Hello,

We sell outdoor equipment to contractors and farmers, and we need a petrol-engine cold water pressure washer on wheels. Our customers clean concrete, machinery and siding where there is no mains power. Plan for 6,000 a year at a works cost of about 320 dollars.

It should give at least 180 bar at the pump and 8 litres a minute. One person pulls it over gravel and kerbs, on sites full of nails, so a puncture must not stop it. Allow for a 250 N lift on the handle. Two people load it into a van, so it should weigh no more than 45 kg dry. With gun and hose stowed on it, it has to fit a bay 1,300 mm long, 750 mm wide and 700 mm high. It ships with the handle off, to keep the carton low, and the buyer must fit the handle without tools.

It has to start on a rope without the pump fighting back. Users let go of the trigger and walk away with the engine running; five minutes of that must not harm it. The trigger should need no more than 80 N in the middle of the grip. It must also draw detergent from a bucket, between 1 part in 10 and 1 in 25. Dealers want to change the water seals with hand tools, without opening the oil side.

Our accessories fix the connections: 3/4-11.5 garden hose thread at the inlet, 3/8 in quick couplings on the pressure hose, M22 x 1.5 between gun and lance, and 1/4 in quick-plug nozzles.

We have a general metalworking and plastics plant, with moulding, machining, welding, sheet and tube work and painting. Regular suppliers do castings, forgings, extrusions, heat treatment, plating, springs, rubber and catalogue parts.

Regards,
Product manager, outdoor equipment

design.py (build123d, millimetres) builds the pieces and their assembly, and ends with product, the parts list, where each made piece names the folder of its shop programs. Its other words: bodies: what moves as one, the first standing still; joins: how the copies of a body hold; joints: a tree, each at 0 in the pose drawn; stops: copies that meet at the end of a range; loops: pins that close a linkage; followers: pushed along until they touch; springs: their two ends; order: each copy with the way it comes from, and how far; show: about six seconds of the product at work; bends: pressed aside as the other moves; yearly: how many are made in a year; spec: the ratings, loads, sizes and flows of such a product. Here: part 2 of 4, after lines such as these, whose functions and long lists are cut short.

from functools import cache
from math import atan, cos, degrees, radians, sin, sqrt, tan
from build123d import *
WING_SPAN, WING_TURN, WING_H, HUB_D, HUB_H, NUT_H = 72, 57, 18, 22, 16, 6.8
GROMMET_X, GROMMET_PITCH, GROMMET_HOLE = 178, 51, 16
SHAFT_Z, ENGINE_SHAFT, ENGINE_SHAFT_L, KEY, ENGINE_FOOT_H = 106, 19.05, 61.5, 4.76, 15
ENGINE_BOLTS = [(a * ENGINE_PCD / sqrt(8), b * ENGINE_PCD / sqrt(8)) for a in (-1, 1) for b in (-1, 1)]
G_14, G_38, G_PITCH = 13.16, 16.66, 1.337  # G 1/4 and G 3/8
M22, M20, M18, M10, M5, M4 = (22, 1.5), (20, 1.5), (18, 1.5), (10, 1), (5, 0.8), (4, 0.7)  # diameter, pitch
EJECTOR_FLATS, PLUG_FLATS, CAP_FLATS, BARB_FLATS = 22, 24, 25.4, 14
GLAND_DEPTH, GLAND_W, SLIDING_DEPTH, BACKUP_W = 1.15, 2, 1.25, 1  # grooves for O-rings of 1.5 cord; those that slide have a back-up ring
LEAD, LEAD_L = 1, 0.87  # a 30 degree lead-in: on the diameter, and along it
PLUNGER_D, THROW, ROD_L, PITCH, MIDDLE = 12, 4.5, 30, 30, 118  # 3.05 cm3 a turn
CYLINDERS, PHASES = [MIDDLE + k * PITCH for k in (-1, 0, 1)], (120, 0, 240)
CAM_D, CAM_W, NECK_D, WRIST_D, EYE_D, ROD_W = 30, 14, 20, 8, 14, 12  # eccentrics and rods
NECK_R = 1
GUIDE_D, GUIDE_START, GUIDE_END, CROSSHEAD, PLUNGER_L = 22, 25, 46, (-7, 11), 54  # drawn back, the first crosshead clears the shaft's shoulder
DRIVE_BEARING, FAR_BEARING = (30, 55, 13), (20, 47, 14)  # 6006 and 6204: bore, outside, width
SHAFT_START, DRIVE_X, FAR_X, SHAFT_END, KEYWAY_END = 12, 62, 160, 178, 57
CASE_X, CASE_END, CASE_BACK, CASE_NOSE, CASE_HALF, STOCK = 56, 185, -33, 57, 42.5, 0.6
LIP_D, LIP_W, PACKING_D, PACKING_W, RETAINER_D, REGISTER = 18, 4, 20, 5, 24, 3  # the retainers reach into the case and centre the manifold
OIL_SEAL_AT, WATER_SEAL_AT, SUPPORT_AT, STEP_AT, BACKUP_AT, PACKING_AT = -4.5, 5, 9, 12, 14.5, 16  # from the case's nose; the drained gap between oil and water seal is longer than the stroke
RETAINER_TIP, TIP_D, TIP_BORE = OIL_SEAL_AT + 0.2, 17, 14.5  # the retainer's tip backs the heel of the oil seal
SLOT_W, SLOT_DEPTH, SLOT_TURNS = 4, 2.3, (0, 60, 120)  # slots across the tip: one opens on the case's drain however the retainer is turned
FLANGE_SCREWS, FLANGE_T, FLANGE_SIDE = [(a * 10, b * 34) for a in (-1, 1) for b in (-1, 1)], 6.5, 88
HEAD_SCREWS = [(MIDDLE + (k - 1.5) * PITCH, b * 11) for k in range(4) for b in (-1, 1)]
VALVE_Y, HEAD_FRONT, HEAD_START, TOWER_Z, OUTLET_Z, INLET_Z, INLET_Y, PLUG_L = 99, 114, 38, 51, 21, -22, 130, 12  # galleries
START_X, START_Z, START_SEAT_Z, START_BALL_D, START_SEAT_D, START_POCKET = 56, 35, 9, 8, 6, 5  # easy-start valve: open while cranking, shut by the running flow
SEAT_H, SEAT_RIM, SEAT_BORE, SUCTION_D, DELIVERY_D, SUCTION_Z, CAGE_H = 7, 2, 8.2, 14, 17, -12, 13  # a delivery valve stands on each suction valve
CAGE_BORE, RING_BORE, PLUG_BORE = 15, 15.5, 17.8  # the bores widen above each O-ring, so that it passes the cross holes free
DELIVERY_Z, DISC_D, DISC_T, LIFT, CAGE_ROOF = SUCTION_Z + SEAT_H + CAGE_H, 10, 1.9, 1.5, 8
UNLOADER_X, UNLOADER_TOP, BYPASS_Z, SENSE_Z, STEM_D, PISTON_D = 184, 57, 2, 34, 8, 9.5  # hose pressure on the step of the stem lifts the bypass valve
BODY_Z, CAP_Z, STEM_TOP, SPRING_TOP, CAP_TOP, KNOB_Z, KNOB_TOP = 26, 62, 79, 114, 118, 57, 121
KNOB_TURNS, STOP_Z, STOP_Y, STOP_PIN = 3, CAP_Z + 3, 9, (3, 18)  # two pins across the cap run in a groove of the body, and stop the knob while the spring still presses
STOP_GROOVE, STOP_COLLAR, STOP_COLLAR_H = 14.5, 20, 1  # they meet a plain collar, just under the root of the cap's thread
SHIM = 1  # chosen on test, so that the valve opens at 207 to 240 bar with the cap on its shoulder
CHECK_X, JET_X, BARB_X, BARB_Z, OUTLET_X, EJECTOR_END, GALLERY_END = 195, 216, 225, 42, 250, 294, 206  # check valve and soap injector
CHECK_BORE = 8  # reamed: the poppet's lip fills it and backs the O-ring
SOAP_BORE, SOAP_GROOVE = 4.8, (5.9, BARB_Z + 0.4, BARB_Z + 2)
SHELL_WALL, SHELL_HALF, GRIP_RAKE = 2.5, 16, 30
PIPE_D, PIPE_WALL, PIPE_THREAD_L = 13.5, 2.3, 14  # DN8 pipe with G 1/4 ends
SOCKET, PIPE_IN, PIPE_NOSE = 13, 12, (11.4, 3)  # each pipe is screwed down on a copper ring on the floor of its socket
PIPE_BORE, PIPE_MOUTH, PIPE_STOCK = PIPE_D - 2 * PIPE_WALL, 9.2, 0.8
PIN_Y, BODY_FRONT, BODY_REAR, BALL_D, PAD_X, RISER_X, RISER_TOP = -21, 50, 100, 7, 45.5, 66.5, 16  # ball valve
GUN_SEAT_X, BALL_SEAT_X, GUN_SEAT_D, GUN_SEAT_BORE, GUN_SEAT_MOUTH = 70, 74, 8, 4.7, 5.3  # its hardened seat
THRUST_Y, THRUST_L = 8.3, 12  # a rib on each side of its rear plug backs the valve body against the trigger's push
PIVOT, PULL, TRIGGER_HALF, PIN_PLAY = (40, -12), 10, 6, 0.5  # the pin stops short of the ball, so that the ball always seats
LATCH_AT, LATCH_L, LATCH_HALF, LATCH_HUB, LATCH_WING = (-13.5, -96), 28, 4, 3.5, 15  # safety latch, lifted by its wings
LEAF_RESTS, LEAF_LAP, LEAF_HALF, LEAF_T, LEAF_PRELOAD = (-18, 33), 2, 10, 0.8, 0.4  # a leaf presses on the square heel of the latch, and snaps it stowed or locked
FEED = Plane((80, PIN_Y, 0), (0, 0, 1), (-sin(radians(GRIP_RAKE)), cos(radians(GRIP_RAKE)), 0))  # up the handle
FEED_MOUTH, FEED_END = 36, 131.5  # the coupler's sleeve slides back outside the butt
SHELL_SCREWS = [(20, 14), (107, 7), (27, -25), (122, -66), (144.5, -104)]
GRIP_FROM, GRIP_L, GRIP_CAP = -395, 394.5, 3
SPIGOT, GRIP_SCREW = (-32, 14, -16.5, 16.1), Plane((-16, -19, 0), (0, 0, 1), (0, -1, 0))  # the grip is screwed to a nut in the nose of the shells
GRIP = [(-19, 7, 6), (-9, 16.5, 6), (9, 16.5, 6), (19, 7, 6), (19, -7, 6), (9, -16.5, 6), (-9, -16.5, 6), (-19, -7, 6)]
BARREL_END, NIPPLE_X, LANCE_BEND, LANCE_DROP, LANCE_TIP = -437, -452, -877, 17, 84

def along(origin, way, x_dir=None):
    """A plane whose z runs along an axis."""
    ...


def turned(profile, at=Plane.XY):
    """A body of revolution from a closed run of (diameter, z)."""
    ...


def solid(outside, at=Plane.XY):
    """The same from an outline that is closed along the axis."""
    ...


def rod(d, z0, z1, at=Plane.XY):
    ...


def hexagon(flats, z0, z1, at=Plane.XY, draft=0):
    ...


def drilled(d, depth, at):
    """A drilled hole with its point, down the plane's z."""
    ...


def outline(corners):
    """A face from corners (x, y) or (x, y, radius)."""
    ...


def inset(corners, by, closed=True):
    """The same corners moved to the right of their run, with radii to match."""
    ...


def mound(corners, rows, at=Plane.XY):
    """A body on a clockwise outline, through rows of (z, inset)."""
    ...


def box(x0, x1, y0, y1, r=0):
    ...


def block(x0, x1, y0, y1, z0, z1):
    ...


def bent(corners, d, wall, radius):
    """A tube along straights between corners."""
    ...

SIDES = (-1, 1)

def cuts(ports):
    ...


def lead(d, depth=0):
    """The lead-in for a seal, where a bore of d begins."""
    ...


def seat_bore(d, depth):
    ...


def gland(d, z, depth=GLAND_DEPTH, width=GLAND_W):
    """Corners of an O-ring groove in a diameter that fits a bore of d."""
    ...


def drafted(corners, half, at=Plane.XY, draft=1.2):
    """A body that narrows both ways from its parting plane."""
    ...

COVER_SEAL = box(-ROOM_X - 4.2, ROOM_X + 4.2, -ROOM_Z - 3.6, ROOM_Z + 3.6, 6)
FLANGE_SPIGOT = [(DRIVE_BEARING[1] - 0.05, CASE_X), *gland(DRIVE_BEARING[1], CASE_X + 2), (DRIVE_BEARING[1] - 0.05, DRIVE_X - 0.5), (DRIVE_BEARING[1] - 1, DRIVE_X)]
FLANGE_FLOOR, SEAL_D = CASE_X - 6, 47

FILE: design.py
def flange_hollows():
    bell = [mound(box(-17.5, 17.5, -40.5, 40.5, 7), [(-STOCK, -1.3), (FLANGE_FLOOR, 0)]), solid([(61, -STOCK), (58.4, FLANGE_FLOOR)])]
    holes = [*[solid([(7.2, FLANGE_FLOOR), (6.6, CASE_X + STOCK)], Plane((*p, 0))) for p in FLANGE_SCREWS], *[solid([(9.4, -STOCK), (8.8, FLANGE_T)], Plane((*p, 0))) for p in ENGINE_BOLTS]]
    return [*bell, *holes, solid([(SEAL_D - 0.8, FLANGE_FLOOR), (SEAL_D - 1.6, DRIVE_X + STOCK)])]


@cache
def flange_casting():
    half = FLANGE_SIDE / 2
    with BuildPart() as flange:
        add(mound(box(-half, half, -half - 3, half + 3, 11), [(-STOCK, 0), (FLANGE_T, 0.25)]))
        add(mound(box(-21, 21, -44, 44, 10), [(FLANGE_T, -1.2), (CASE_X + STOCK, 0)]))
        add(solid([(68, FLANGE_T), (65.6, CASE_X + STOCK), (56.4, CASE_X + STOCK), (56, DRIVE_X + STOCK)]))
        add(flange_hollows(), mode=Mode.SUBTRACT)
    return flange.part


def make_pump_flange():
    with BuildPart() as flange:
        add(flange_casting())
        add(turned([(SEAL_D, FLANGE_FLOOR - 1), (0, FLANGE_FLOOR - 1), (0, 0), (140, 0), (140, CASE_X), *FLANGE_SPIGOT, (SEAL_D + LEAD, DRIVE_X), (SEAL_D, DRIVE_X - LEAD_L)]), mode=Mode.INTERSECT)
    return flange.part


SHAFT_BORE, BORE_END, JOURNAL_D = ENGINE_SHAFT + 0.03, ENGINE_SHAFT_L + 1.5, CAM_D - 0.04
KEYWAY = box(-KEY / 2 - 0.01, KEY / 2 + 0.01, 0, (ENGINE_SHAFT + KEY) / 2 - 0.2)
CAMS = [(THROW * cos(radians(a)), THROW * sin(radians(a)), x) for a, x in zip(PHASES, CYLINDERS)]
DRIVE_SHOULDER, FAR_CLIP = DRIVE_X + DRIVE_BEARING[2], FAR_X + FAR_BEARING[2]
RUN_OUT = (24, KEYWAY_END, KEYWAY_END + 3)
SHAFT_GROOVES = [(28.6, DRIVE_X - 1.6, DRIVE_X), (29, DRIVE_SHOULDER - 2, DRIVE_SHOULDER), (19, FAR_CLIP, FAR_CLIP + 1.3)]
DRIVE_END = [(27.5, SHAFT_START), (29.9, SHAFT_START + 3), (29.9, DRIVE_X - 1), (30.01, DRIVE_X - 1), (30.01, DRIVE_SHOULDER), (35, DRIVE_SHOULDER), (35, DRIVE_SHOULDER + 3)]
FAR_END = [(20.01, FAR_X - 3), (20.01, SHAFT_END - 1), (18, SHAFT_END)]  # no shoulder: the rods go on over this end
CAM = [(JOURNAL_D, -CAM_W / 2), (JOURNAL_D, ROD_W / 2), (JOURNAL_D - 0.8, CAM_W / 2)]
SPACER, SPACER_BORE = [(26, CYLINDERS[2] + CAM_W / 2), (26, FAR_X)], 20.2


def neck_fillet(cam, way):
    """At one cheek of a cam. It stays within the cheek's outline, so that the rods pass."""
    d, face = CAM[0 if way < 0 else -1]
    root = along((0, 0, cam[2] + face), (0, 0, way))
    with BuildPart() as blend:
        add(rod(NECK_D + 2 * NECK_R, 0, NECK_R, root))
        with Locations(root.offset(NECK_R)):
            Torus(NECK_D / 2 + NECK_R, NECK_R, mode=Mode.SUBTRACT)
        add(rod(d, -CAM_W, CAM_W, Plane(cam)), mode=Mode.INTERSECT)
    return blend.part


def make_eccentric_shaft():
    with BuildPart() as shaft:
        add(solid([*DRIVE_END, (NECK_D, DRIVE_END[-1][1]), (NECK_D, FAR_END[0][1]), *FAR_END]))
        add([solid(CAM, Plane(cam)) for cam in CAMS])
        add([*[neck_fillet(cam, 1) for cam in CAMS[:-1]], *[neck_fillet(cam, -1) for cam in CAMS[1:]]])
        add([turned([(d, z0), (32, z0), (32, z1), (d, z1)]) for d, z0, z1 in SHAFT_GROOVES], mode=Mode.SUBTRACT)
        add([rod(SHAFT_BORE, SHAFT_START, BORE_END), rod(*RUN_OUT)], mode=Mode.SUBTRACT)
        add(mound(KEYWAY, [(SHAFT_START, 0), (KEYWAY_END, 0)]), mode=Mode.SUBTRACT)
    return shaft.part


def make_bearing_spacer():
    return fitting(SPACER, [(SPACER_BORE, z) for _, z in SPACER])


ROD_PORTS = [(along((0, 0, -ROD_W / 2), (0, 0, -1)), [("bore", CAM_D, ROD_W + 0.5), ("chamfer", CAM_D + 0.6, 0, 60)]),
             (along((ROD_L, 0, -ROD_W / 2), (0, 0, -1)), [("drill", WRIST_D - 0.2, ROD_W + 1), ("ream", WRIST_D + 0.03, ROD_W + 0.5)])]
OIL_HOLES = [(3, 5.5, along((0, CAM_D / 2 + 4, 0), (0, 1, 0))), (2.5, 4.5, along((ROD_L, EYE_D / 2, 0), (0, 1, 0)))]  # on top of both eyes, for the splash


@cache
def rod_casting():
    with BuildPart() as link:
        add(drafted([(14, -9), (14, 9), (21, 6, 10), (ROD_L, 5.2), (ROD_L, -5.2), (21, -6, 10)], 3, draft=2))
        for x, d, bore in ((0, CAM_D + 8, CAM_D - 0.5), (ROD_L, EYE_D, WRIST_D - 0.8)):
            add(solid([(d - 0.4, -ROD_W / 2), (d, 0), (d - 0.4, ROD_W / 2)], Plane((x, 0, 0))))
            add(solid([(bore, -ROD_W / 2), (bore - 0.45, 0), (bore, ROD_W / 2)], Plane((x, 0, 0))), mode=Mode.SUBTRACT)
    return link.part


def make_connecting_rod():
    with BuildPart() as link:
        add(rod_casting())
        add([*cuts(ROD_PORTS), *[drilled(*hole) for hole in OIL_HOLES]], mode=Mode.SUBTRACT)
    return link.part


PLUNGER = [(GUIDE_D - 1, CROSSHEAD[0]), (GUIDE_D - 0.05, CROSSHEAD[0] + 0.5), (GUIDE_D - 0.05, CROSSHEAD[1] - 0.5), (GUIDE_D - 1, CROSSHEAD[1]),
           (PLUNGER_D, CROSSHEAD[1]), (PLUNGER_D, PLUNGER_L - LEAD_L), (PLUNGER_D - LEAD, PLUNGER_L)]
POCKET, POCKET_END, WRIST_HOLE, WRIST_L = (ROD_W + 0.4, 18.8, 3.2), 7.6, WRIST_D - 0.03, 20


def make_plunger():
    with BuildPart() as plunger:
        add(solid(PLUNGER))
        with BuildSketch(Plane.XY.offset(CROSSHEAD[0])):
            RectangleRounded(*POCKET)
        extrude(amount=POCKET_END - CROSSHEAD[0], mode=Mode.SUBTRACT)
        add(rod(WRIST_HOLE, -GUIDE_D, GUIDE_D, Plane.YZ), mode=Mode.SUBTRACT)
    return plunger.part


def top(x, z):
    return Plane((x, VALVE_Y, z))


def end(x, z, way):
    return along((x, VALVE_Y, z), (way, 0, 0))


def step_bore(d, depth):
    """The drill's cone leads an O-ring into the bore below."""
    return [("drill", d - 0.2, depth), ("bore", d, depth)]


PLUG_THREAD = [("drill", 18.5, PLUG_L + 4.5), ("tap", 20, PLUG_L + 2.25, 1.5)]
SMALL_THREAD = [("flat", 21, 0), ("tap", 10, 9.5, 1)]
PACKING_BORE = [("flat", 13, VALVE_Y - CASE_NOSE - 9.5), ("drill", 8, VALVE_Y - CASE_NOSE - 4), *seat_bore(PACKING_D, PACKING_AT + PACKING_W + 0.2), *seat_bore(RETAINER_D, STEP_AT), lead(RETAINER_D), lead(PACKING_D, STEP_AT)]
HEAD_PORTS = {
    "-Y": [*[(along((x, CASE_NOSE, 0), (0, -1, 0)), PACKING_BORE) for x in CYLINDERS],
           *[(along((x, CASE_NOSE, z), (0, -1, 0)), [("drill", 6.6, HEAD_FRONT - CASE_NOSE + 1)]) for x, z in HEAD_SCREWS]],
    "+Z": [*[(top(x, TOWER_Z), [("flat", 28.5, 0), *PLUG_THREAD, *step_bore(PLUG_BORE, TOWER_Z - DELIVERY_Z - SEAT_H - 1), *seat_bore(DELIVERY_D, TOWER_Z - DELIVERY_Z),
                                ("drill", CAGE_BORE, TOWER_Z - SUCTION_Z - SEAT_H + 0.3), *seat_bore(SUCTION_D, TOWER_Z - SUCTION_Z), ("drill", 8, TOWER_Z - INLET_Z)]) for x in CYLINDERS],
           (top(UNLOADER_X, UNLOADER_TOP), [("flat", 32, 0), *PLUG_THREAD, *step_bore(PLUG_BORE, UNLOADER_TOP - SENSE_Z + 2), *step_bore(RING_BORE, UNLOADER_TOP - BYPASS_Z - SEAT_H - 1),
                                            *seat_bore(SUCTION_D, UNLOADER_TOP - BYPASS_Z), ("drill", 8, UNLOADER_TOP - INLET_Z)]),
           (top(BARB_X, BARB_Z), [*SMALL_THREAD, ("flat", 9, 11), ("flat", 4, 12), ("drill", 2.5, 17)]),
           (top(START_X, START_Z), [*SMALL_THREAD, ("flat", 9, START_Z - START_SEAT_Z), ("flat", START_SEAT_D, START_Z - START_SEAT_Z + START_POCKET), ("drill", 4.4, START_Z - INLET_Z - 3.5)])],
    "+X": [(end(OUTLET_X, OUTLET_Z, 1), [("flat", 30, 0), ("drill", 16.5, 17.5), *step_bore(RING_BORE, OUTLET_X - BARB_X + 2.5), *seat_bore(14, OUTLET_X - CHECK_X),
                                         ("drill", CHECK_BORE - 0.2, OUTLET_X - CYLINDERS[2]), ("ream", CHECK_BORE, OUTLET_X - UNLOADER_X - 4), ("chamfer", 11, OUTLET_X - CHECK_X, 90), ("tap", 18, 15, 1.5)]),
           (end(GALLERY_END, INLET_Z, 1), [("drill", 9, 70), *SMALL_THREAD])],
    "-X": [(end(HEAD_START, OUTLET_Z, -1), [("drill", 9, 12), ("drill", 8, 103), *SMALL_THREAD]),
           (end(HEAD_START, INLET_Z, -1), [("flat", 21, 0), ("drill", 11.8, 13), ("drill", 9, 102), ("tap", G_14, 10.8, G_PITCH)])],
    "+Y": [(along((MIDDLE, INLET_Y, INLET_Z), (0, 1, 0)), [("flat", 28.5, 0), ("drill", 15.2, 14.5), ("drill", 9, INLET_Y - VALVE_Y - 2), ("tap", G_38, 12, G_PITCH)])]}
SENSE_HOLE = (2, 12, along((UNLOADER_X + PLUG_BORE / 2 - 1.5, VALVE_Y, SENSE_Z + 2.4), (-sin(radians(32)), 0, cos(radians(32)))))  # hose pressure to the unloader
RETURN_HOLES = [(3, 34, along((x, CASE_NOSE + STEP_AT, -12.3), (0, -cos(radians(20)), sin(radians(20)))).offset(5.5)) for x in CYLINDERS]  # from behind each packing to the inlet gallery


def boss(d, z0, z1, at):
    """A forged boss whose axis lies in the parting: both ends are coned."""
    return turned([(0, z0 - 0.06 * d), (d - 4, z0), (d, z0 + 2), (d, z1), (d - 2, z1 + 1), (0, z1 + 1 + 0.04 * d)], at)


@cache
def manifold_forging():
    with BuildPart() as manifold:
        add(mound(box(MIDDLE - 55, MIDDLE + 55, -20, 20, 9), [(-HEAD_FRONT, 2), (1.2 - HEAD_FRONT, 0.8), (-VALVE_Y, 0), (1 - CASE_NOSE, 2)], Plane.XZ))
        add([boss(26, INLET_Z - 6, TOWER_Z, top(x, 0)) for x in CYLINDERS])
        add([boss(27, INLET_Z - 6, UNLOADER_TOP, top(UNLOADER_X, 0)), boss(18, OUTLET_Z, BARB_Z, top(BARB_X, 0))])
        add([boss(18, HEAD_START - 1, UNLOADER_X, end(0, OUTLET_Z, 1)), boss(25, UNLOADER_X + 2, OUTLET_X, end(0, OUTLET_Z, 1)), boss(19, HEAD_START - 1, GALLERY_END, end(0, INLET_Z, 1))])
        add(boss(17, INLET_Z, START_Z, top(START_X, 0)))
        add([solid([(9.5, CASE_NOSE - 1), (14, VALVE_Y)], along((x, 0, -19), (0, 1, 0))) for x in CYLINDERS])  # ribs round the return holes
        add([boss(30, UNLOADER_TOP - 14, UNLOADER_TOP, top(UNLOADER_X, 0)), boss(29, SENSE_Z, SENSE_Z + 4, top(UNLOADER_X, 0)), boss(28, OUTLET_X - 15, OUTLET_X - 4, end(0, OUTLET_Z, 1))])  # collars
        pad = along((CHECK_X + 14, VALVE_Y, OUTLET_Z), (0, -1, 0))  # for a gauge port, left blind
        add(solid([(14, 0), (12, 15)], pad))
        add(solid([(5, 13), (8, 15)], pad), mode=Mode.SUBTRACT)
        add(solid([(27, VALVE_Y), (23.6, INLET_Y + 1)], along((MIDDLE, 0, INLET_Z), (0, 1, 0))))
    return manifold.part


def make_manifold():
    with BuildPart() as manifold:
        add(manifold_forging())
        add(block(0, 300, CASE_NOSE, 200, -60, 80), mode=Mode.INTERSECT)
        for ports in HEAD_PORTS.values():
            add(cuts(ports), mode=Mode.SUBTRACT)
        add([drilled(*hole) for hole in (SENSE_HOLE, *RETURN_HOLES)], mode=Mode.SUBTRACT)
    return manifold.part

def fitting(outside, bore=(), flats=0):
    """A turned piece from its outside and its bore, out of hexagon bar if it has flats."""
    with BuildPart() as piece:
        add(solid(outside))
        if flats:
            add(hexagon(flats, outside[0][1], outside[-1][1]), mode=Mode.INTERSECT)
        if bore:
            add(solid(bore), mode=Mode.SUBTRACT)
    return piece.part


def head(flats, z0, z1):
    """Corners of a chamfered hexagon."""
    return [(flats - 0.4, z0), (1.16 * flats, z0 + 0.09 * flats), (1.16 * flats, z1 - 0.09 * flats), (flats - 0.4, z1)]


def stud(d, pitch, tip, shoulder):
    """Corners of a thread from its tip to the relief at its shoulder."""
    way = 1 if shoulder > tip else -1
    root, relief = round(d - 1.5 * pitch, 1), shoulder - way * round(2 * pitch)
    return [(root, tip), (d, tip + way * (d - root) / 2), (d, relief), (root, relief), (root, shoulder)][::way]


PLUNGER_HOLE, PACKING_FIT, RETAINER_FIT = PLUNGER_D + 0.4, PACKING_D - 0.05, RETAINER_D - 0.05
RETAINER = [(TIP_D, RETAINER_TIP), (TIP_D, -REGISTER), (RETAINER_FIT - 1, -REGISTER), (RETAINER_FIT, 0.5 - REGISTER), *gland(RETAINER_D, 2), (RETAINER_FIT, SUPPORT_AT - LEAD_L), (RETAINER_FIT - LEAD, SUPPORT_AT)]
RETAINER_BORE = [(TIP_BORE, RETAINER_TIP), (TIP_BORE, WATER_SEAL_AT - 2.5), (PLUNGER_HOLE, WATER_SEAL_AT - 2.5), (PLUNGER_HOLE, WATER_SEAL_AT), (LIP_D, WATER_SEAL_AT), (LIP_D, SUPPORT_AT - LEAD_L), (LIP_D + LEAD, SUPPORT_AT)]
SUPPORT = [(RETAINER_D - 0.2, SUPPORT_AT), (RETAINER_D - 0.2, SUPPORT_AT + 1), (PACKING_FIT, SUPPORT_AT + 1), (PACKING_FIT, BACKUP_AT)]
SUPPORT_BORE = [(15, SUPPORT_AT), (15, STEP_AT + 0.3), (PLUNGER_HOLE, STEP_AT + 0.3), (PLUNGER_HOLE, BACKUP_AT)]
SUPPORT_HOLE = (1.5, 3.5, along((PACKING_D / 2, 0, STEP_AT - 0.9), (1, 0, 0)))


def make_packing_retainer():
    with BuildPart() as retainer:
        add(fitting(RETAINER, RETAINER_BORE))
        with Locations(*[Location((0, 0, RETAINER_TIP), turn) for turn in SLOT_TURNS]):
            Box(RETAINER_D + 2, SLOT_W, 2 * SLOT_DEPTH, mode=Mode.SUBTRACT)
    return retainer.part


def make_support_ring():
    """Backs the packing, and leads what passes it out to the return hole."""
    with BuildPart() as support:
        add(fitting(SUPPORT, SUPPORT_BORE))
        add(drilled(*SUPPORT_HOLE), mode=Mode.SUBTRACT)
    return support.part


def seat(d, rim=0):
    return [(d - 0.25, 0), (d - 0.05, 0.1), *gland(d, 2.5), (d - 0.05, SEAT_H + rim)]


def make_suction_seat():
    return fitting(seat(SUCTION_D), [(SEAT_BORE, 0), (SEAT_BORE, SEAT_H)])


BYPASS_BORE = [(SEAT_BORE - LEAD, 0), (SEAT_BORE - LEAD, SEAT_H - LEAD_L), (SEAT_BORE, SEAT_H)]  # steeper than the valve, which therefore seals on the mouth


def make_bypass_seat():
    return fitting(seat(SUCTION_D), BYPASS_BORE)


def make_delivery_seat():
    """Its rim centres the cage."""
    return fitting(seat(DELIVERY_D, SEAT_RIM), [(SEAT_BORE, 0), (SEAT_BORE, SEAT_H), (CAGE_BORE, SEAT_H), (CAGE_BORE, SEAT_H + SEAT_RIM)])


def make_valve_disc():
    with BuildPart() as disc:
        Cylinder(DISC_D / 2, DISC_T, align=(Align.CENTER, Align.CENTER, Align.MIN))
    return disc.part


def make_valve_cage():
    with BuildPart() as cage:
        add(turned([(DISC_D + 0.5, 0), (CAGE_BORE - 0.4, 0), (CAGE_BORE - 0.2, CAGE_ROOF), (CAGE_BORE - 0.3, CAGE_H), (DISC_D + 0.5, CAGE_H), (DISC_D + 0.3, CAGE_ROOF + 2), (0, CAGE_ROOF + 2), (0, CAGE_ROOF), (DISC_D + 0.3, CAGE_ROOF)]))
        for turn in range(0, 360, 90):  # leaves four legs on a cross
            add(Rot(0, 0, turn) * mound([(1.2, 1.2), (1.2, 9), (9, 9), (9, 1.2)], [(0, -0.1), (CAGE_ROOF, 0), (CAGE_H, -0.06)]), mode=Mode.SUBTRACT)
        add(solid([(2.6, DISC_T + LIFT), (2.8, CAGE_ROOF), (6.4, CAGE_ROOF), (6.2, CAGE_ROOF + 2)]))  # spring seat and lift stop
    return cage.part


PLUG_TIP, PLUG_D = DELIVERY_Z + SEAT_H + CAGE_H, PLUG_BORE - 0.05
VALVE_PLUG = [(PLUG_BORE - 1, PLUG_TIP), (PLUG_D, PLUG_TIP + 0.8), *gland(PLUG_BORE, PLUG_TIP + 2), (PLUG_D, TOWER_Z - PLUG_L), *stud(*M20, TOWER_Z - PLUG_L, TOWER_Z)[1:], *head(PLUG_FLATS, TOWER_Z, TOWER_Z + 7)]


def make_valve_plug():
    return fitting(VALVE_PLUG, flats=PLUG_FLATS)


START_BALL_Z = START_SEAT_Z - START_POCKET + CAGE_ROOF - DISC_T + sqrt(START_BALL_D**2 - 4.8**2) / 2  # it stands on a valve spring
START_LIFT = START_BALL_Z - START_SEAT_Z - sqrt(START_BALL_D**2 - START_SEAT_D**2) / 2
START_PLUG = [(4, START_BALL_Z + START_BALL_D / 2), (4, START_Z - 7), *stud(*M10, START_Z - 7, START_Z + 1), *head(BARB_FLATS, START_Z + 1, START_Z + 8)]


def make_start_plug():
    """Its nose stops the open ball."""
    return fitting(START_PLUG, flats=BARB_FLATS)


RING_D, STOP_TOP = RING_BORE - 0.05, STOP_Z + STOP_PIN[0] / 2 + KNOB_TURNS * M22[1]
COLLAR_TOP = STOP_TOP + STOP_COLLAR_H
UNLOADER_BODY = [(RING_BORE - 1, BODY_Z), (RING_D, BODY_Z + 0.5), *gland(RING_BORE, BODY_Z + 1.5), (RING_D, SENSE_Z + 1.5), (PLUG_D, SENSE_Z + 1.5), *gland(PLUG_BORE, SENSE_Z + 2.5),
                 (PLUG_D, UNLOADER_TOP - PLUG_L), *stud(*M20, UNLOADER_TOP - PLUG_L, UNLOADER_TOP)[1:], *head(PLUG_FLATS, UNLOADER_TOP, CAP_Z),
                 (STOP_GROOVE, CAP_Z), (STOP_GROOVE, STOP_TOP), (STOP_COLLAR, STOP_TOP), (STOP_COLLAR, COLLAR_TOP), (M22[0], COLLAR_TOP), *stud(*M22, STEM_TOP - 2, CAP_Z)[-2:]]
UNLOADER_BORE = [(STEM_D, BODY_Z), (STEM_D, SENSE_Z - 2), (PISTON_D, SENSE_Z - 1.55), (PISTON_D, STEM_TOP - 2 - LEAD_L), (PISTON_D + LEAD, STEM_TOP - 2)]
BODY_HOLE = (2, 5, along((8, 0, SENSE_Z - 0.2), (1, 0, 0)))


def make_unloader_body():
    with BuildPart() as body:
        add(fitting(UNLOADER_BODY, UNLOADER_BORE, PLUG_FLATS))
        add(drilled(*BODY_HOLE), mode=Mode.SUBTRACT)
    return body.part


VALVE_TOP, VALVE_SEAT_Z = BODY_Z - LIFT, BYPASS_Z + SEAT_H
STEM_GLAND, PISTON_GLAND = BODY_Z + 1, SENSE_Z + 4
UNLOADER_STEM = [*stud(*M5, VALVE_TOP - 8, VALVE_TOP), (STEM_D - 0.05, VALVE_TOP), *gland(STEM_D, STEM_GLAND, SLIDING_DEPTH, GLAND_W + BACKUP_W), (STEM_D - 0.05, SENSE_Z + 2), (PISTON_D - 0.05, SENSE_Z + 2),
                 *gland(PISTON_D, PISTON_GLAND, SLIDING_DEPTH, GLAND_W + BACKUP_W), (PISTON_D - 0.05, STEM_TOP - 0.5), (PISTON_D - 1, STEM_TOP)]
BYPASS_VALVE = [(SEAT_BORE - 3, VALVE_SEAT_Z - 1.5), (11, VALVE_SEAT_Z + (11 - SEAT_BORE) / 2), (11, VALVE_TOP)]
VALVE_THREAD, PLATE_RECESS = [("drill", 4.2, 11.5), ("tap", 5, 9.5, 0.8)], PISTON_D + 0.1
SPRING_PLATE = [(18, STEM_TOP - 1), (18, STEM_TOP + 2), (11.5, STEM_TOP + 2), (11.5, STEM_TOP + 6), (10.5, STEM_TOP + 6.5)]
ADJUSTING_CAP = [*head(CAP_FLATS, CAP_Z, CAP_Z + 19), (24.5, CAP_Z + 19), (24.5, CAP_TOP - 1), (22.5, CAP_TOP)]
CAP_BORE = [(22, CAP_Z), (22, CAP_Z + 17), (20.5, CAP_Z + 17), (20.5, SPRING_TOP)]
STOP_PINS = [along((0, s * STOP_Y, STOP_Z), (1, 0, 0), (0, 1, 0)) for s in SIDES]


def make_unloader_stem():
    return fitting(UNLOADER_STEM)


def make_bypass_valve():
    with BuildPart() as valve:
        add(solid(BYPASS_VALVE))
        add(cuts([(Plane((0, 0, VALVE_TOP)), VALVE_THREAD)]), mode=Mode.SUBTRACT)
    return valve.part


def make_spring_plate():
    return fitting(SPRING_PLATE, [(PLATE_RECESS, STEM_TOP - 1), (PLATE_RECESS, STEM_TOP)])


def make_adjusting_cap():
    with BuildPart() as cap:
        add(fitting(ADJUSTING_CAP, CAP_BORE, CAP_FLATS))
        add([rod(M4[0], SPRING_TOP, CAP_TOP), *[rod(STOP_PIN[0], -CAP_FLATS, CAP_FLATS, at) for at in STOP_PINS]], mode=Mode.SUBTRACT)
    return cap.part


KNOB_WAIST = CAP_Z + 17


def knob_hollows():
    return [solid([(30.4, KNOB_Z), (30.2, CAP_Z + 3), (25.5, CAP_Z + 3), (25.5, CAP_Z + 19), (24.8, CAP_TOP), (4.5, CAP_TOP), (4.5, KNOB_TOP)]), hexagon(CAP_FLATS + 0.6, CAP_Z + 3, CAP_Z + 19, draft=-0.6)]


def make_unloader_knob():
    with BuildPart() as knob:
        add(solid([(33.4, KNOB_Z), (34, KNOB_WAIST), (30.6, KNOB_TOP - 1.5), (28, KNOB_TOP), (24, KNOB_TOP), (23, KNOB_TOP - 0.6)]))
        with BuildPart(mode=Mode.PRIVATE) as rib:
            for z, r, w in ((KNOB_Z + 8, 17, 1.6), (KNOB_WAIST - 2, 17.8, 2), (KNOB_WAIST, 19.2, 2.6), (KNOB_TOP - 3, 16.8, 1.4)):
                with BuildSketch(Plane.XY.offset(z)):
                    add(outline([(14.8, -w / 2 - 0.5), (14.8, w / 2 + 0.5), (r, w / 2), (r, -w / 2)]))
            loft(ruled=True)
        with PolarLocations(0, 18):
            add(rib.part)
        add(knob_hollows(), mode=Mode.SUBTRACT)
    return knob.part


POPPET_LIFT, POPPET_FLOOR, POPPET_RING = 3, JET_X - 10, CHECK_X - 1.3  # the O-ring seals on the seat's cone, and the shoulder behind it limits the squeeze
POPPET = [(CHECK_BORE - 0.85, CHECK_X - 3.2), (CHECK_BORE - 0.05, CHECK_X - 2.8), (CHECK_BORE - 0.05, CHECK_X - 2.15), (5.6, CHECK_X - 2.15), (5.6, CHECK_X - 0.55), (9.9, CHECK_X - 0.55), (10.7, CHECK_X - 0.15),
          (10.7, CHECK_X + 7), (13.9, CHECK_X + 7), (13.9, JET_X - POPPET_LIFT)]
POPPET_BORE = [(5, CHECK_X + 2.5), (5, POPPET_FLOOR), (7.5, POPPET_FLOOR), (7.5, JET_X - POPPET_LIFT)]
POPPET_HOLE = (3.2, 12, along((5.4, 0, CHECK_X + 4.6), (1, 0, 0)))
EJECTOR = [(13, JET_X), (13.95, JET_X + 0.8), *gland(14, JET_X + 2), (13.95, BARB_X - 2), (11.7, BARB_X - 2), (11.7, BARB_X + 2), (RING_D, BARB_X + 2), *gland(RING_BORE, BARB_X + 3), (RING_D, OUTLET_X - 13),
           *stud(*M18, OUTLET_X - 13, OUTLET_X)[1:], *head(EJECTOR_FLATS, OUTLET_X, EJECTOR_END - 15), *stud(G_38, G_PITCH, EJECTOR_END, EJECTOR_END - 15)]
JET_L, JET_BORE, JET_MOUTH, MIXER_END = 7, 1.8, (5, 3), JET_X + 29
EJECTOR_BORE = [(8, JET_X), (8, JET_X + JET_L), (6, JET_X + JET_L), (6, BARB_X + 1.5), (3, BARB_X + 1.5), (3, MIXER_END + 1)]
DIFFUSER = [("drill", d, EJECTOR_END - MIXER_END - 9 * k) for k, d in enumerate((4.2, 5.5, 7))][::-1]  # three steps in place of a long cone
EJECTOR_HOLE = (1.3, 4, along((0, 6, BARB_X), (0, 1, 0)))  # meters the soap at about 1 part in 15
JET = [(8.03, JET_X), (8.03, JET_X + JET_L - 0.5), (7, JET_X + JET_L)]


def make_check_poppet():
    with BuildPart() as poppet:
        add(fitting(POPPET, POPPET_BORE))
        add(drilled(*POPPET_HOLE), mode=Mode.SUBTRACT)
    return poppet.part


def make_ejector():
    with BuildPart() as ejector:
        add(fitting(EJECTOR, EJECTOR_BORE, EJECTOR_FLATS))
        add([drilled(*EJECTOR_HOLE), *cuts([(Plane.XY.offset(EJECTOR_END), DIFFUSER)])], mode=Mode.SUBTRACT)
    return ejector.part


def make_injector_jet():
    with BuildPart() as jet:
        add(fitting(JET, [(JET_BORE, JET_X), (JET_BORE, JET_X + JET_L)]))
        add(drilled(*JET_MOUTH, along((0, 0, JET_X), (0, 0, -1))), mode=Mode.SUBTRACT)
    return jet.part


BARB = [*stud(*M10, BARB_Z - 8, BARB_Z + 1), *head(BARB_FLATS, BARB_Z + 1, BARB_Z + 7), (6.6, BARB_Z + 7), (6.6, BARB_Z + 19), (7.2, BARB_Z + 19), (5.6, BARB_Z + 25)]
BARB_BORE = [(SOAP_BORE, BARB_Z - 8), (SOAP_BORE, SOAP_GROOVE[2]), (2.5, SOAP_GROOVE[2]), (2.5, BARB_Z + 25)]


def make_chemical_barb():
    with BuildPart() as barb:
        add(fitting(BARB, BARB_BORE, BARB_FLATS))
        add(rod(*SOAP_GROOVE), mode=Mode.SUBTRACT)
    return barb.part


SPRINGS = {  # wire, outside, active coils, free length, fitted length
    "Valve spring": (0.4, 5.6, 5, 9.5, CAGE_ROOF - DISC_T), "Unloader spring": (3.5, 19, 5, 37.1, SPRING_TOP - STEM_TOP - 2 - SHIM),
    "Check spring": (0.6, 7, 5, 14, JET_X - POPPET_FLOOR), "Ball spring": (0.3, 3.7, 10, 11.5, 10.7), "Gun spring": (0.9, 6.6, 7, 17, 14.15)}


def make_spring(name):
    wire, outside, _, _, fitted = SPRINGS[name]
    return turned([(outside - 2 * wire, 0), (outside, 0), (outside, fitted), (outside - 2 * wire, fitted)])


# ---- Gun and lance
def in_handle(across, up, *radius):
    """A point beside the feed pipe."""
    rake = radians(GRIP_RAKE)
    return (FEED.origin.X + across * cos(rake) - up * sin(rake), FEED.origin.Y + across * sin(rake) + up * cos(rake), *radius)


SHELL = [(0, -22, 6), (0, 23, 6), (60, 27, 200), (127, 12, 9), (105, -22, 12), (138, -64, 60), in_handle(23, -120, 8), in_handle(33, -134, 6), in_handle(-17, -134, 6), (70, -38, 8), (25, -38, 8), (14, -22, 6)]
GUARD = [in_handle(-14, -133), (97, -188, 22), (54, -160, 50), (15, -80, 50), (17, -18)]  # 25 or more in front of the blade, for a gloved hand
LATCH_PIN = in_handle(*LATCH_AT)
LATCH = Plane((*LATCH_PIN, 0), x_dir=FEED.z_dir)
LEAF_BACK = LATCH_AT[0] + LATCH_HUB - LEAF_PRELOAD + LEAF_T
LEAF = along((*in_handle(LEAF_BACK - LEAF_T, LATCH_AT[1]), 0), FEED.y_dir, (0, 0, -1))
LEAF_ENDS = [up + s * LEAF_LAP for up, s in zip(LEAF_RESTS, SIDES)]
LEAF_SLOT = [(0.15, LEAF_RESTS), *[(1.6, (up + s * 0.2, s * 6)) for up, s in zip(LEAF_ENDS, SIDES)]]  # play in front of the leaf, and its run: the wide ends stop short of the latch's boss


def by_latch(a0, a1, up0, up1):
    """A rectangle in the handle, measured up from the latch's pin."""
    return [in_handle(*p) for p in box(a0, a1, *sorted((LATCH_AT[1] + up0, LATCH_AT[1] + up1)))]


def guard(side, wall, rows):
    band = [*inset(GUARD, wall, closed=False), *reversed(inset(GUARD, 9 - wall, closed=False))]
    return mound(band, [(side * z, by) for z, by in rows])


def shell_room(side):
    with BuildPart() as room:
        add(mound(box(*SPIGOT), [(side * z, by) for z, by in ((0, SHELL_WALL), (4.9, 2.6), (11.2, 10))]))
        add(mound(SHELL, [(side * z, by) for z, by in ((0, SHELL_WALL), (10, 2.7), (12.5, 3.9), (SHELL_HALF - SHELL_WALL, 5.5))]))
        add(guard(side, SHELL_WALL, [(0, 0), (7.5, 0.2)]))
        posts = [*[(p, 7 if side > 0 else 9.6, 0) for p in SHELL_SCREWS], (PIVOT, 8, TRIGGER_HALF + 0.3), (LATCH_PIN, 6, LATCH_HALF + 0.3)]
        add([solid([(d, side * z), (d + 0.4, side * 14)], Plane((*p, 0))) for p, d, z in posts], mode=Mode.SUBTRACT)
        cheeks = [box(x - 1, x + 1, -15, -8) for x in (GRIP_SCREW.origin.X - 5.2, GRIP_SCREW.origin.X + 5.2)]  # keep the grip's nut from turning
        rests = [by_latch(-16, LEAF_BACK + 2, up, up + s * (LEAF_LAP + 2.4)) for up, s in zip(LEAF_RESTS, SIDES)]  # for the leaf's ends
        rests.append(by_latch(-16, -12.2, LATCH_L - 8, LATCH_L - 5.8))  # for the stowed latch
        thrust = [box(BODY_REAR, BODY_REAR + THRUST_L, y - 1, y + 1) for y in (PIN_Y - THRUST_Y, PIN_Y + THRUST_Y)]  # from the valve body's rear face to the wall
        for rib in (*cheeks, *rests, *thrust, box(30, 32, -5, 25), [in_handle(*p) for p in box(-16, 24, -46, -44)]):  # and saddles for the pipes
            add(mound(rib, [(0, 0.15), (side * 14, 0)]), mode=Mode.SUBTRACT)
    return room.part


def shell_openings(side):
    rear = PIVOT[0] + (PAD_X - PIVOT[0]) / cos(radians(PULL)) + (PIVOT[1] + 38) * tan(radians(PULL))  # the slot's ends stop the trigger
    slots = [(box(35, rear, -40, -34), TRIGGER_HALF + 0.3), (by_latch(-19, LATCH_AT[0], -LATCH_HUB, LATCH_L + 1), LATCH_HALF + 0.3),
             *[(by_latch(LEAF_BACK - LEAF_T - play, LEAF_BACK, *run), LEAF_HALF + 0.2) for play, run in LEAF_SLOT]]
    pins = [rod(d, 0, side * z, Plane((*p, 0))) for p, d, z in ((PIVOT, 4, 12.1), (LATCH_PIN, 3, 12.1))]
    screws = [solid([(2.35, 0), (2.2, 12)] if side > 0 else [(3.1, 0), (3.1, -3)], Plane((*p, 0))) for p in SHELL_SCREWS]
    return [rod(PIPE_D, SPIGOT[0] - 1, 34, Plane.YZ), rod(5.5, -7, -2, GRIP_SCREW), rod(PIPE_D, -50, -40, FEED), rod(22.6, -140, -130, FEED), *[mound(c, [(0, 0), (side * z, 0.012 * z)]) for c, z in slots], *pins, *screws]


def shell_body(side):
    body = mound(SHELL, [(side * z, by) for z, by in ((0, 0), (11, 0.3), (14.5, 1.8), (SHELL_HALF, 4.5))])
    spigot = mound(box(*SPIGOT), [(side * z, by) for z, by in ((0, 0), (5.2, 0.1), (13.7, 8.9))])
    return body + [spigot, guard(side, 0, [(0, 0), (8.5, 0.25), (10, 1.5)])]


def make_gun_shell(side):
    with BuildPart() as shell:
        add(shell_body(side))
        add([shell_room(side), *shell_openings(side)], mode=Mode.SUBTRACT)
        if side < 0:
            add([solid([(5.8, -3), (6.2, -SHELL_HALF)], Plane((*p, 0))) for p in SHELL_SCREWS], mode=Mode.SUBTRACT)
    return shell.part


def make_trigger():
    blade = [(35, -7.4, 5), (PAD_X, -7.4, 5), (PAD_X, -45, 8), (62, -55, 9), (97, -139, 4.5), (87, -143, 4.5), (53, -63, 6), (35, -52, 10)]
    with BuildPart() as trigger:
        add(drafted(blade, TRIGGER_HALF, draft=0.8))
        flute = [(37.7, -16.6, 1.5), (42.8, -16.6, 1.5), (42.8, -46.5, 10), (59.7, -56.8, 6), (93.5, -137.5, 1.5), (88.6, -139.5, 1.5), (55.2, -61.2, 8), (37.7, -50.4, 7)]
        for side in (-1, 1):
            add(mound(flute, [(side * 1.5, 0.15), (side * TRIGGER_HALF, 0)]), mode=Mode.SUBTRACT)
        add(rod(4.2, -TRIGGER_HALF, TRIGGER_HALF, Plane((*PIVOT, 0))), mode=Mode.SUBTRACT)
    return trigger.part

def make_trigger_latch():
    with BuildPart() as latch:
        hub = LATCH_HUB
        add(drafted([(-hub, -hub, 1), (-hub, hub, hub - 0.1), (LATCH_L - 12, hub), (LATCH_L - 8, 5.5), (LATCH_L, 5.5, 1.5), (LATCH_L, 0, 1.5), (6, 0, 3), (hub, -hub, 3)], LATCH_HALF, draft=1))
        add(drafted(box(LATCH_L - 9, LATCH_L - 1.5, hub + 0.4, 6.3, 1), LATCH_WING, draft=0.6))
        add(rod(3.2, -LATCH_HALF, LATCH_HALF), mode=Mode.SUBTRACT)
    return latch.part


LEAF_BLANK = box(-LEAF_HALF, LEAF_HALF, *LEAF_ENDS, 0.5)


def make_latch_spring():
    with BuildPart() as leaf:
        with BuildSketch():
            add(outline(LEAF_BLANK))
        extrude(amount=LEAF_T)
    return leaf.part


BODY_MOUTHS = {"front": along((BODY_FRONT, 0, 0), (-1, 0, 0)), "pin": along((BODY_FRONT, PIN_Y, 0), (-1, 0, 0)), "rear": along((BODY_REAR, PIN_Y, 0), (1, 0, 0)),
               "top": along((RISER_X, RISER_TOP, 0), (0, 1, 0)), "feed": along(FEED.offset(-FEED_MOUTH).origin, -FEED.z_dir)}
PIPE_THREAD = [("flat", 21, 0), ("flat", 11.8, SOCKET), ("tap", G_14, SOCKET - 2, G_PITCH)]
VALVE_PORTS = {
    "-X": [(BODY_MOUTHS["front"], [*PIPE_THREAD, ("drill", 6, RISER_X - BODY_FRONT + 1)]), (BODY_MOUTHS["pin"], [("flat", 21, 0), ("drill", 3.8, 18), ("ream", 4.05, 16), ("chamfer", 4.8, 0, 60)])],
    "+X": [(BODY_MOUTHS["rear"], [*SMALL_THREAD, ("flat", 9, BODY_REAR - BALL_SEAT_X), *seat_bore(GUN_SEAT_D, BODY_REAR - GUN_SEAT_X), ("flat", 5, BODY_REAR - RISER_X + 2.5)])],
    "+Y": [(BODY_MOUTHS["top"], [("flat", 13, 0), ("drill", 4.2, RISER_TOP - PIN_Y - 1), ("tap", 5, 7, 0.8)])],
    "feed": [(BODY_MOUTHS["feed"], [*PIPE_THREAD, ("drill", 5, FEED_MOUTH - 1)])]}


@cache
def valve_body_forging():
    with BuildPart() as body:
        add([boss(20, BODY_FRONT - 1, RISER_X + 7.5, Plane.YZ), boss(18, BODY_FRONT - 1, BODY_REAR, Plane.YZ.shift_origin((0, PIN_Y, 0)))])
        add([boss(12, PIN_Y, RISER_TOP, along((RISER_X, 0, 0), (0, 1, 0))), boss(19.5, 6, FEED_MOUTH, along(FEED.origin, -FEED.z_dir))])
        add(drafted(box(BODY_FRONT + 1, RISER_X + 6.5, PIN_Y, 0, 3), 4, draft=5))
    return body.part


def make_gun_valve_body():
    with BuildPart() as body:
        add(valve_body_forging())
        for ports in VALVE_PORTS.values():
            add(cuts(ports), mode=Mode.SUBTRACT)
    return body.part


BALL_X, PIN_GLAND = BALL_SEAT_X - GUN_SEAT_MOUTH / 2 + BALL_D / sqrt(2), 55  # the ball lies in a 90 degree cone
GUN_SEAT = [(GUN_SEAT_D - 0.4, GUN_SEAT_X), (GUN_SEAT_D + 0.03, GUN_SEAT_X + 0.5), (GUN_SEAT_D + 0.03, BALL_SEAT_X)]
GUN_SEAT_HOLE = [(GUN_SEAT_BORE, GUN_SEAT_X), (GUN_SEAT_BORE, BALL_SEAT_X - (GUN_SEAT_MOUTH - GUN_SEAT_BORE) / 2), (GUN_SEAT_MOUTH, BALL_SEAT_X)]
PUSH_PIN = [(3.6, PAD_X), (4, PAD_X + 0.2), (4, PIN_GLAND - 0.8), (2.4, PIN_GLAND - 0.8), (2.4, PIN_GLAND + 1.4), (4, PIN_GLAND + 1.4), (4, RISER_X - 4.5), (2.5, RISER_X - 4.5), (2.5, BALL_X - BALL_D / 2 - PIN_PLAY)]


def make_gun_seat():
    return fitting(GUN_SEAT, GUN_SEAT_HOLE)


def make_push_pin():
    return fitting(PUSH_PIN)


PIPE_END = [(PIPE_NOSE[0], 0), PIPE_NOSE, (G_14, PIPE_NOSE[1] + 0.9), (G_14, PIPE_THREAD_L), (PIPE_D, PIPE_THREAD_L + 2)]


def pipe(length):
    half = [(PIPE_BORE, (PIPE_MOUTH - PIPE_BORE) / 2), (PIPE_MOUTH, 0), *PIPE_END]
    return turned([*half, *[(d, length - z) for d, z in reversed(half)]])


BARREL_L, FEED_L = BODY_FRONT + PIPE_IN - BARREL_END, FEED_END - FEED_MOUTH + PIPE_IN


def make_barrel():
    return pipe(BARREL_L)


def make_feed_pipe():
    return pipe(FEED_L)


GRIP_HOLE = (5.5, 4, along((GRIP_SCREW.origin.Y, 0, GRIP_SCREW.origin.X - GRIP_FROM), (-1, 0, 0)))


def make_grip():
    with BuildPart() as grip:
        with BuildSketch():
            add(outline(GRIP))
            add(outline(inset(GRIP, SHELL_WALL)), mode=Mode.SUBTRACT)
        extrude(amount=GRIP_L)
        add(drilled(*GRIP_HOLE), mode=Mode.SUBTRACT)
    return grip.part


def grip_cap_hollow():
    return mound(GRIP, [(0, SHELL_WALL + 2.1), (8, SHELL_WALL + 1.9)]) - solid([(18, 0), (17.6, 8)])


def make_grip_cap():
    with BuildPart() as cap:
        add(mound(GRIP, [(-GRIP_CAP, 2.2), (-0.6, 0.05), (0, 0)]))
        add(mound(GRIP, [(0, SHELL_WALL), (3, SHELL_WALL), (8, SHELL_WALL + 0.2)]))  # drawn as welded in
        add([grip_cap_hollow(), solid([(PIPE_D + 0.3, -GRIP_CAP), (PIPE_D + 0.3, 0), (PIPE_D + 0.6, 8)])], mode=Mode.SUBTRACT)
    return cap.part


LANCE_NIPPLE = [*stud(*M22, 0, 15), *head(PLUG_FLATS, 15, 21), (19, 21), (19, 36), (18, 36.5)]  # M22 x 1.5 with a 14 mm bore
NIPPLE_FLOOR = LANCE_NIPPLE[-1][1] - SOCKET
NIPPLE_RELIEF = (13.6, NIPPLE_FLOOR + 0.6, NIPPLE_FLOOR + 3.1)
NIPPLE_BORE = [(14 + LEAD, 0), (14, LEAD_L), (14, 11), (8, 11), (8, NIPPLE_FLOOR), (11.8, NIPPLE_FLOOR), (11.8, NIPPLE_RELIEF[1]), (G_14, NIPPLE_RELIEF[1]), (G_14, NIPPLE_FLOOR + SOCKET)]
LANCE_PATH = [(NIPPLE_X - NIPPLE_FLOOR - SOCKET + PIPE_IN, 0, 0), (LANCE_BEND, 0, 0), (LANCE_BEND - LANCE_TIP * cos(radians(LANCE_DROP)), -LANCE_TIP * sin(radians(LANCE_DROP)), 0)]
LANCE_R, LANCE_ENDS = 40, [along(LANCE_PATH[k], Vector(LANCE_PATH[k]) - Vector(LANCE_PATH[1]), (0, 0, 1)) for k in (0, 2)]


def make_lance_nipple():
    with BuildPart() as nipple:
        add(fitting(LANCE_NIPPLE, NIPPLE_BORE, PLUG_FLATS))
        add(rod(*NIPPLE_RELIEF), mode=Mode.SUBTRACT)
    return nipple.part


def make_lance():
    with BuildPart() as lance:
        add(bent(LANCE_PATH, PIPE_D, PIPE_WALL, LANCE_R))
        add([at.location * ring(G_14, 2 * PIPE_D, -PIPE_THREAD_L, 1) for at in LANCE_ENDS], mode=Mode.SUBTRACT)
        chamfers = [(0, -PIPE_MOUTH / 2), (PIPE_MOUTH, 0), (PIPE_NOSE[0], 0), (PIPE_NOSE[0] + 4, -2), (PIPE_NOSE[0] + 4, 1), (0, 1)]  # the thread starts behind the sealing face
        add([turned(chamfers, at) for at in LANCE_ENDS], mode=Mode.SUBTRACT)
    return lance.part


# ---- Standard parts
def ring(bore, d, z0, z1):
    return turned([(bore, z0), (d, z0), (d, z1), (bore, z1)])


def make_o_ring(bore, cord=1.5):
    with BuildPart() as seal:
        Torus((bore + cord) / 2, cord / 2)
    return seal.part


def make_back_up(bore, d, width=BACKUP_W):
    """Split, so that it opens over the stem."""
    return ring(bore, d, 0, width) - block(0, d, -0.05, 0.05, 0, width)


def make_cover_seal():
    with BuildPart() as seal:
        path = outline(COVER_SEAL).outer_wire()
        with BuildSketch(along(path @ 0, path % 0)):
            Circle(1)
        sweep(path=path)
    return seal.part


def make_lip_seal(d, outside, width):
    """The open side faces +z; the lips are drawn free, pressing into shaft and bore."""
    h = (outside - d) / 2
    return turned([(d + 0.2 * h, 0), (outside, 0), (outside + 0.4, 0.8 * width), (outside, width), (outside - 0.6 * h, width), (d + h, 0.5 * width), (d + 0.5 * h, width), (d + 0.2 * h, width), (d - 0.7, 0.8 * width)])


def make_ball(d):
    with BuildPart() as ball:
        Sphere(d / 2)
    return ball.part


def make_pin(d, length):
    return solid([(0.8 * d, 0), (d, 0.1 * d), (d, length - 0.1 * d), (0.8 * d, length)])


def make_spring_pin(d, length, wall=0.6, slot=0.36):
    """ISO 8752, as it sits in its hole; the slot faces -y."""
    with BuildPart() as pin:
        Cylinder(d / 2, length)
        chamfer(pin.edges().filter_by(GeomType.CIRCLE), wall / 2)
        Cylinder(d / 2 - wall, length, mode=Mode.SUBTRACT)
        with Locations((0, -d / 2)):
            Box(slot, d, length, mode=Mode.SUBTRACT)
    return pin.part


def make_circlip(groove, thick, width, lug, gap):
    """DIN 471, as it sits in its groove."""
    inner, across = groove / 2, gap / 2 + 2
    with BuildPart() as clip:
        with BuildSketch():
            with Locations((0, 0.2 * width)):
                Circle(inner + 0.8 * width)
            with Locations((0, -0.6 * inner)):
                Rectangle(gap + 8, inner + lug, align=(Align.CENTER, Align.MAX))
            Circle(inner + lug, mode=Mode.INTERSECT)
            Circle(inner, mode=Mode.SUBTRACT)
            Rectangle(gap, inner + 2 * lug, align=(Align.CENTER, Align.MAX), mode=Mode.SUBTRACT)
            with Locations(*[(x, -sqrt((inner + lug - 2) ** 2 - across**2)) for x in (-across, across)]):
                Circle(1, mode=Mode.SUBTRACT)  # for the pliers
        extrude(amount=thick)
    return clip.part


def make_screw(d, length, head_d, head_h, socket, crown=0.1):
    with BuildPart() as screw:
        add(solid([(0.8 * d, -length), (d, 0.1 * d - length), (d, 0), (head_d, 0), (head_d, head_h * (1 - crown)), (head_d - 2 * crown * head_h, head_h)]))
        add(hexagon(socket, 0.45 * head_h, head_h), mode=Mode.SUBTRACT)
    return screw.part


def make_set_screw(d, length):
    with BuildPart() as screw:
        add(solid([(0.8 * d, -length), (d, 0.1 * d - length), (d, 0)]))
        add(hexagon(d / 2, -0.4 * length, 0), mode=Mode.SUBTRACT)
    return screw.part


def make_flange_bolt(length, d=8):
    with BuildPart() as bolt:
        add([fitting(head(13, 0, 8.1), flats=13), solid([(6.3, -length), (d, 1.25 - length), (d, 0), (18, 0), (18, 1.2), (13, 2.3)])])
    return bolt.part


def make_flange_nut():
    with BuildPart() as nut:
        add([fitting(head(13, 0, 8), flats=13), solid([(17.9, 0), (17.9, 1.2), (13, 2.3)])])
        add(rod(8, 0, 8), mode=Mode.SUBTRACT)
    return nut.part


def make_nut(d=8, flats=13, height=NUT_H):
    return fitting(head(flats, 0, height), [(d, 0), (d, height)], flats)


def make_carriage_bolt(length):
    with BuildPart() as bolt:
        add(solid([(6.5, -length), (8, 0.75 - length), (8, 22 - length), (7.2, 22 - length), (7.2, 0), (20, 0), (16, 2.2), (10, 3.9), (4, 4.5)]))
        add(block(-4, 4, -4, 4, -5, 0))
    return bolt.part


def make_rivet_nut():
    return turned([(6, -14), (8.9, -14), (8.9, 0), (13, 0), (13, 1.5), (7.2, 1.5), (7.2, -7.5), (6, -7.5)])


def make_screw_plug(flats=0):
    """M10 x 1: DIN 908 with a socket, or DIN 910 with a hexagon head."""
    with BuildPart() as plug:
        add(solid([(8.6, -8), (10, -7.3), (10, -1.5), (8.4, -1.5), (8.4, 0), (14, 0), (14, 3)]))
        add(fitting(head(flats, 1, 8), flats=flats) if flats else hexagon(5, -2, 3), mode=Mode.ADD if flats else Mode.SUBTRACT)
    return plug.part


def make_filler_cap():
    with BuildPart() as cap:
        stick = [(0, -52), (3, -52), *[(d, z + h) for z in (-50, -45) for d, h in ((3, 0), (2.2, 0), (2.2, 1), (3, 1))], (3, 8)]  # dipstick with two marks
        add(turned([*stick, (6, 8), (6, -8), (10, -8), (10, 0), (16, 0), (16, 3), (24, 3), (24, 11), (21, 13), (0, 13.5)]))
        with Locations((0, 0, 7)):
            with PolarLocations(12, 30):
                Box(1, 1, 8, mode=Mode.SUBTRACT)
    return cap.part


def make_grommet():
    return turned([(11.2, -7), (GROMMET_HOLE, -7), (18, -3), (GROMMET_HOLE, -3), (GROMMET_HOLE, 0), (21, 0), (20, 2), (13, 2), (11.2, 1)])


def make_nozzle(orifice=1.1):
    """1/4 in quick plug; the cap's underside lies on z = 0."""
    with BuildPart() as nozzle:
        add([solid([(9, -20), (11.8, -18), (11.8, -13), (9.6, -12), (9.6, -10), (11.8, -9), (11.8, 0), (17, 0), (21, 6)]), hexagon(22, 6, 9)])
        add([solid([(6, -20), (6, 4), (orifice, 5), (orifice, 7.5), (9, 7.5), (10, 9)]), block(-3.5, 3.5, -0.6, 0.6, 6.5, 9)], mode=Mode.SUBTRACT)
    return nozzle.part
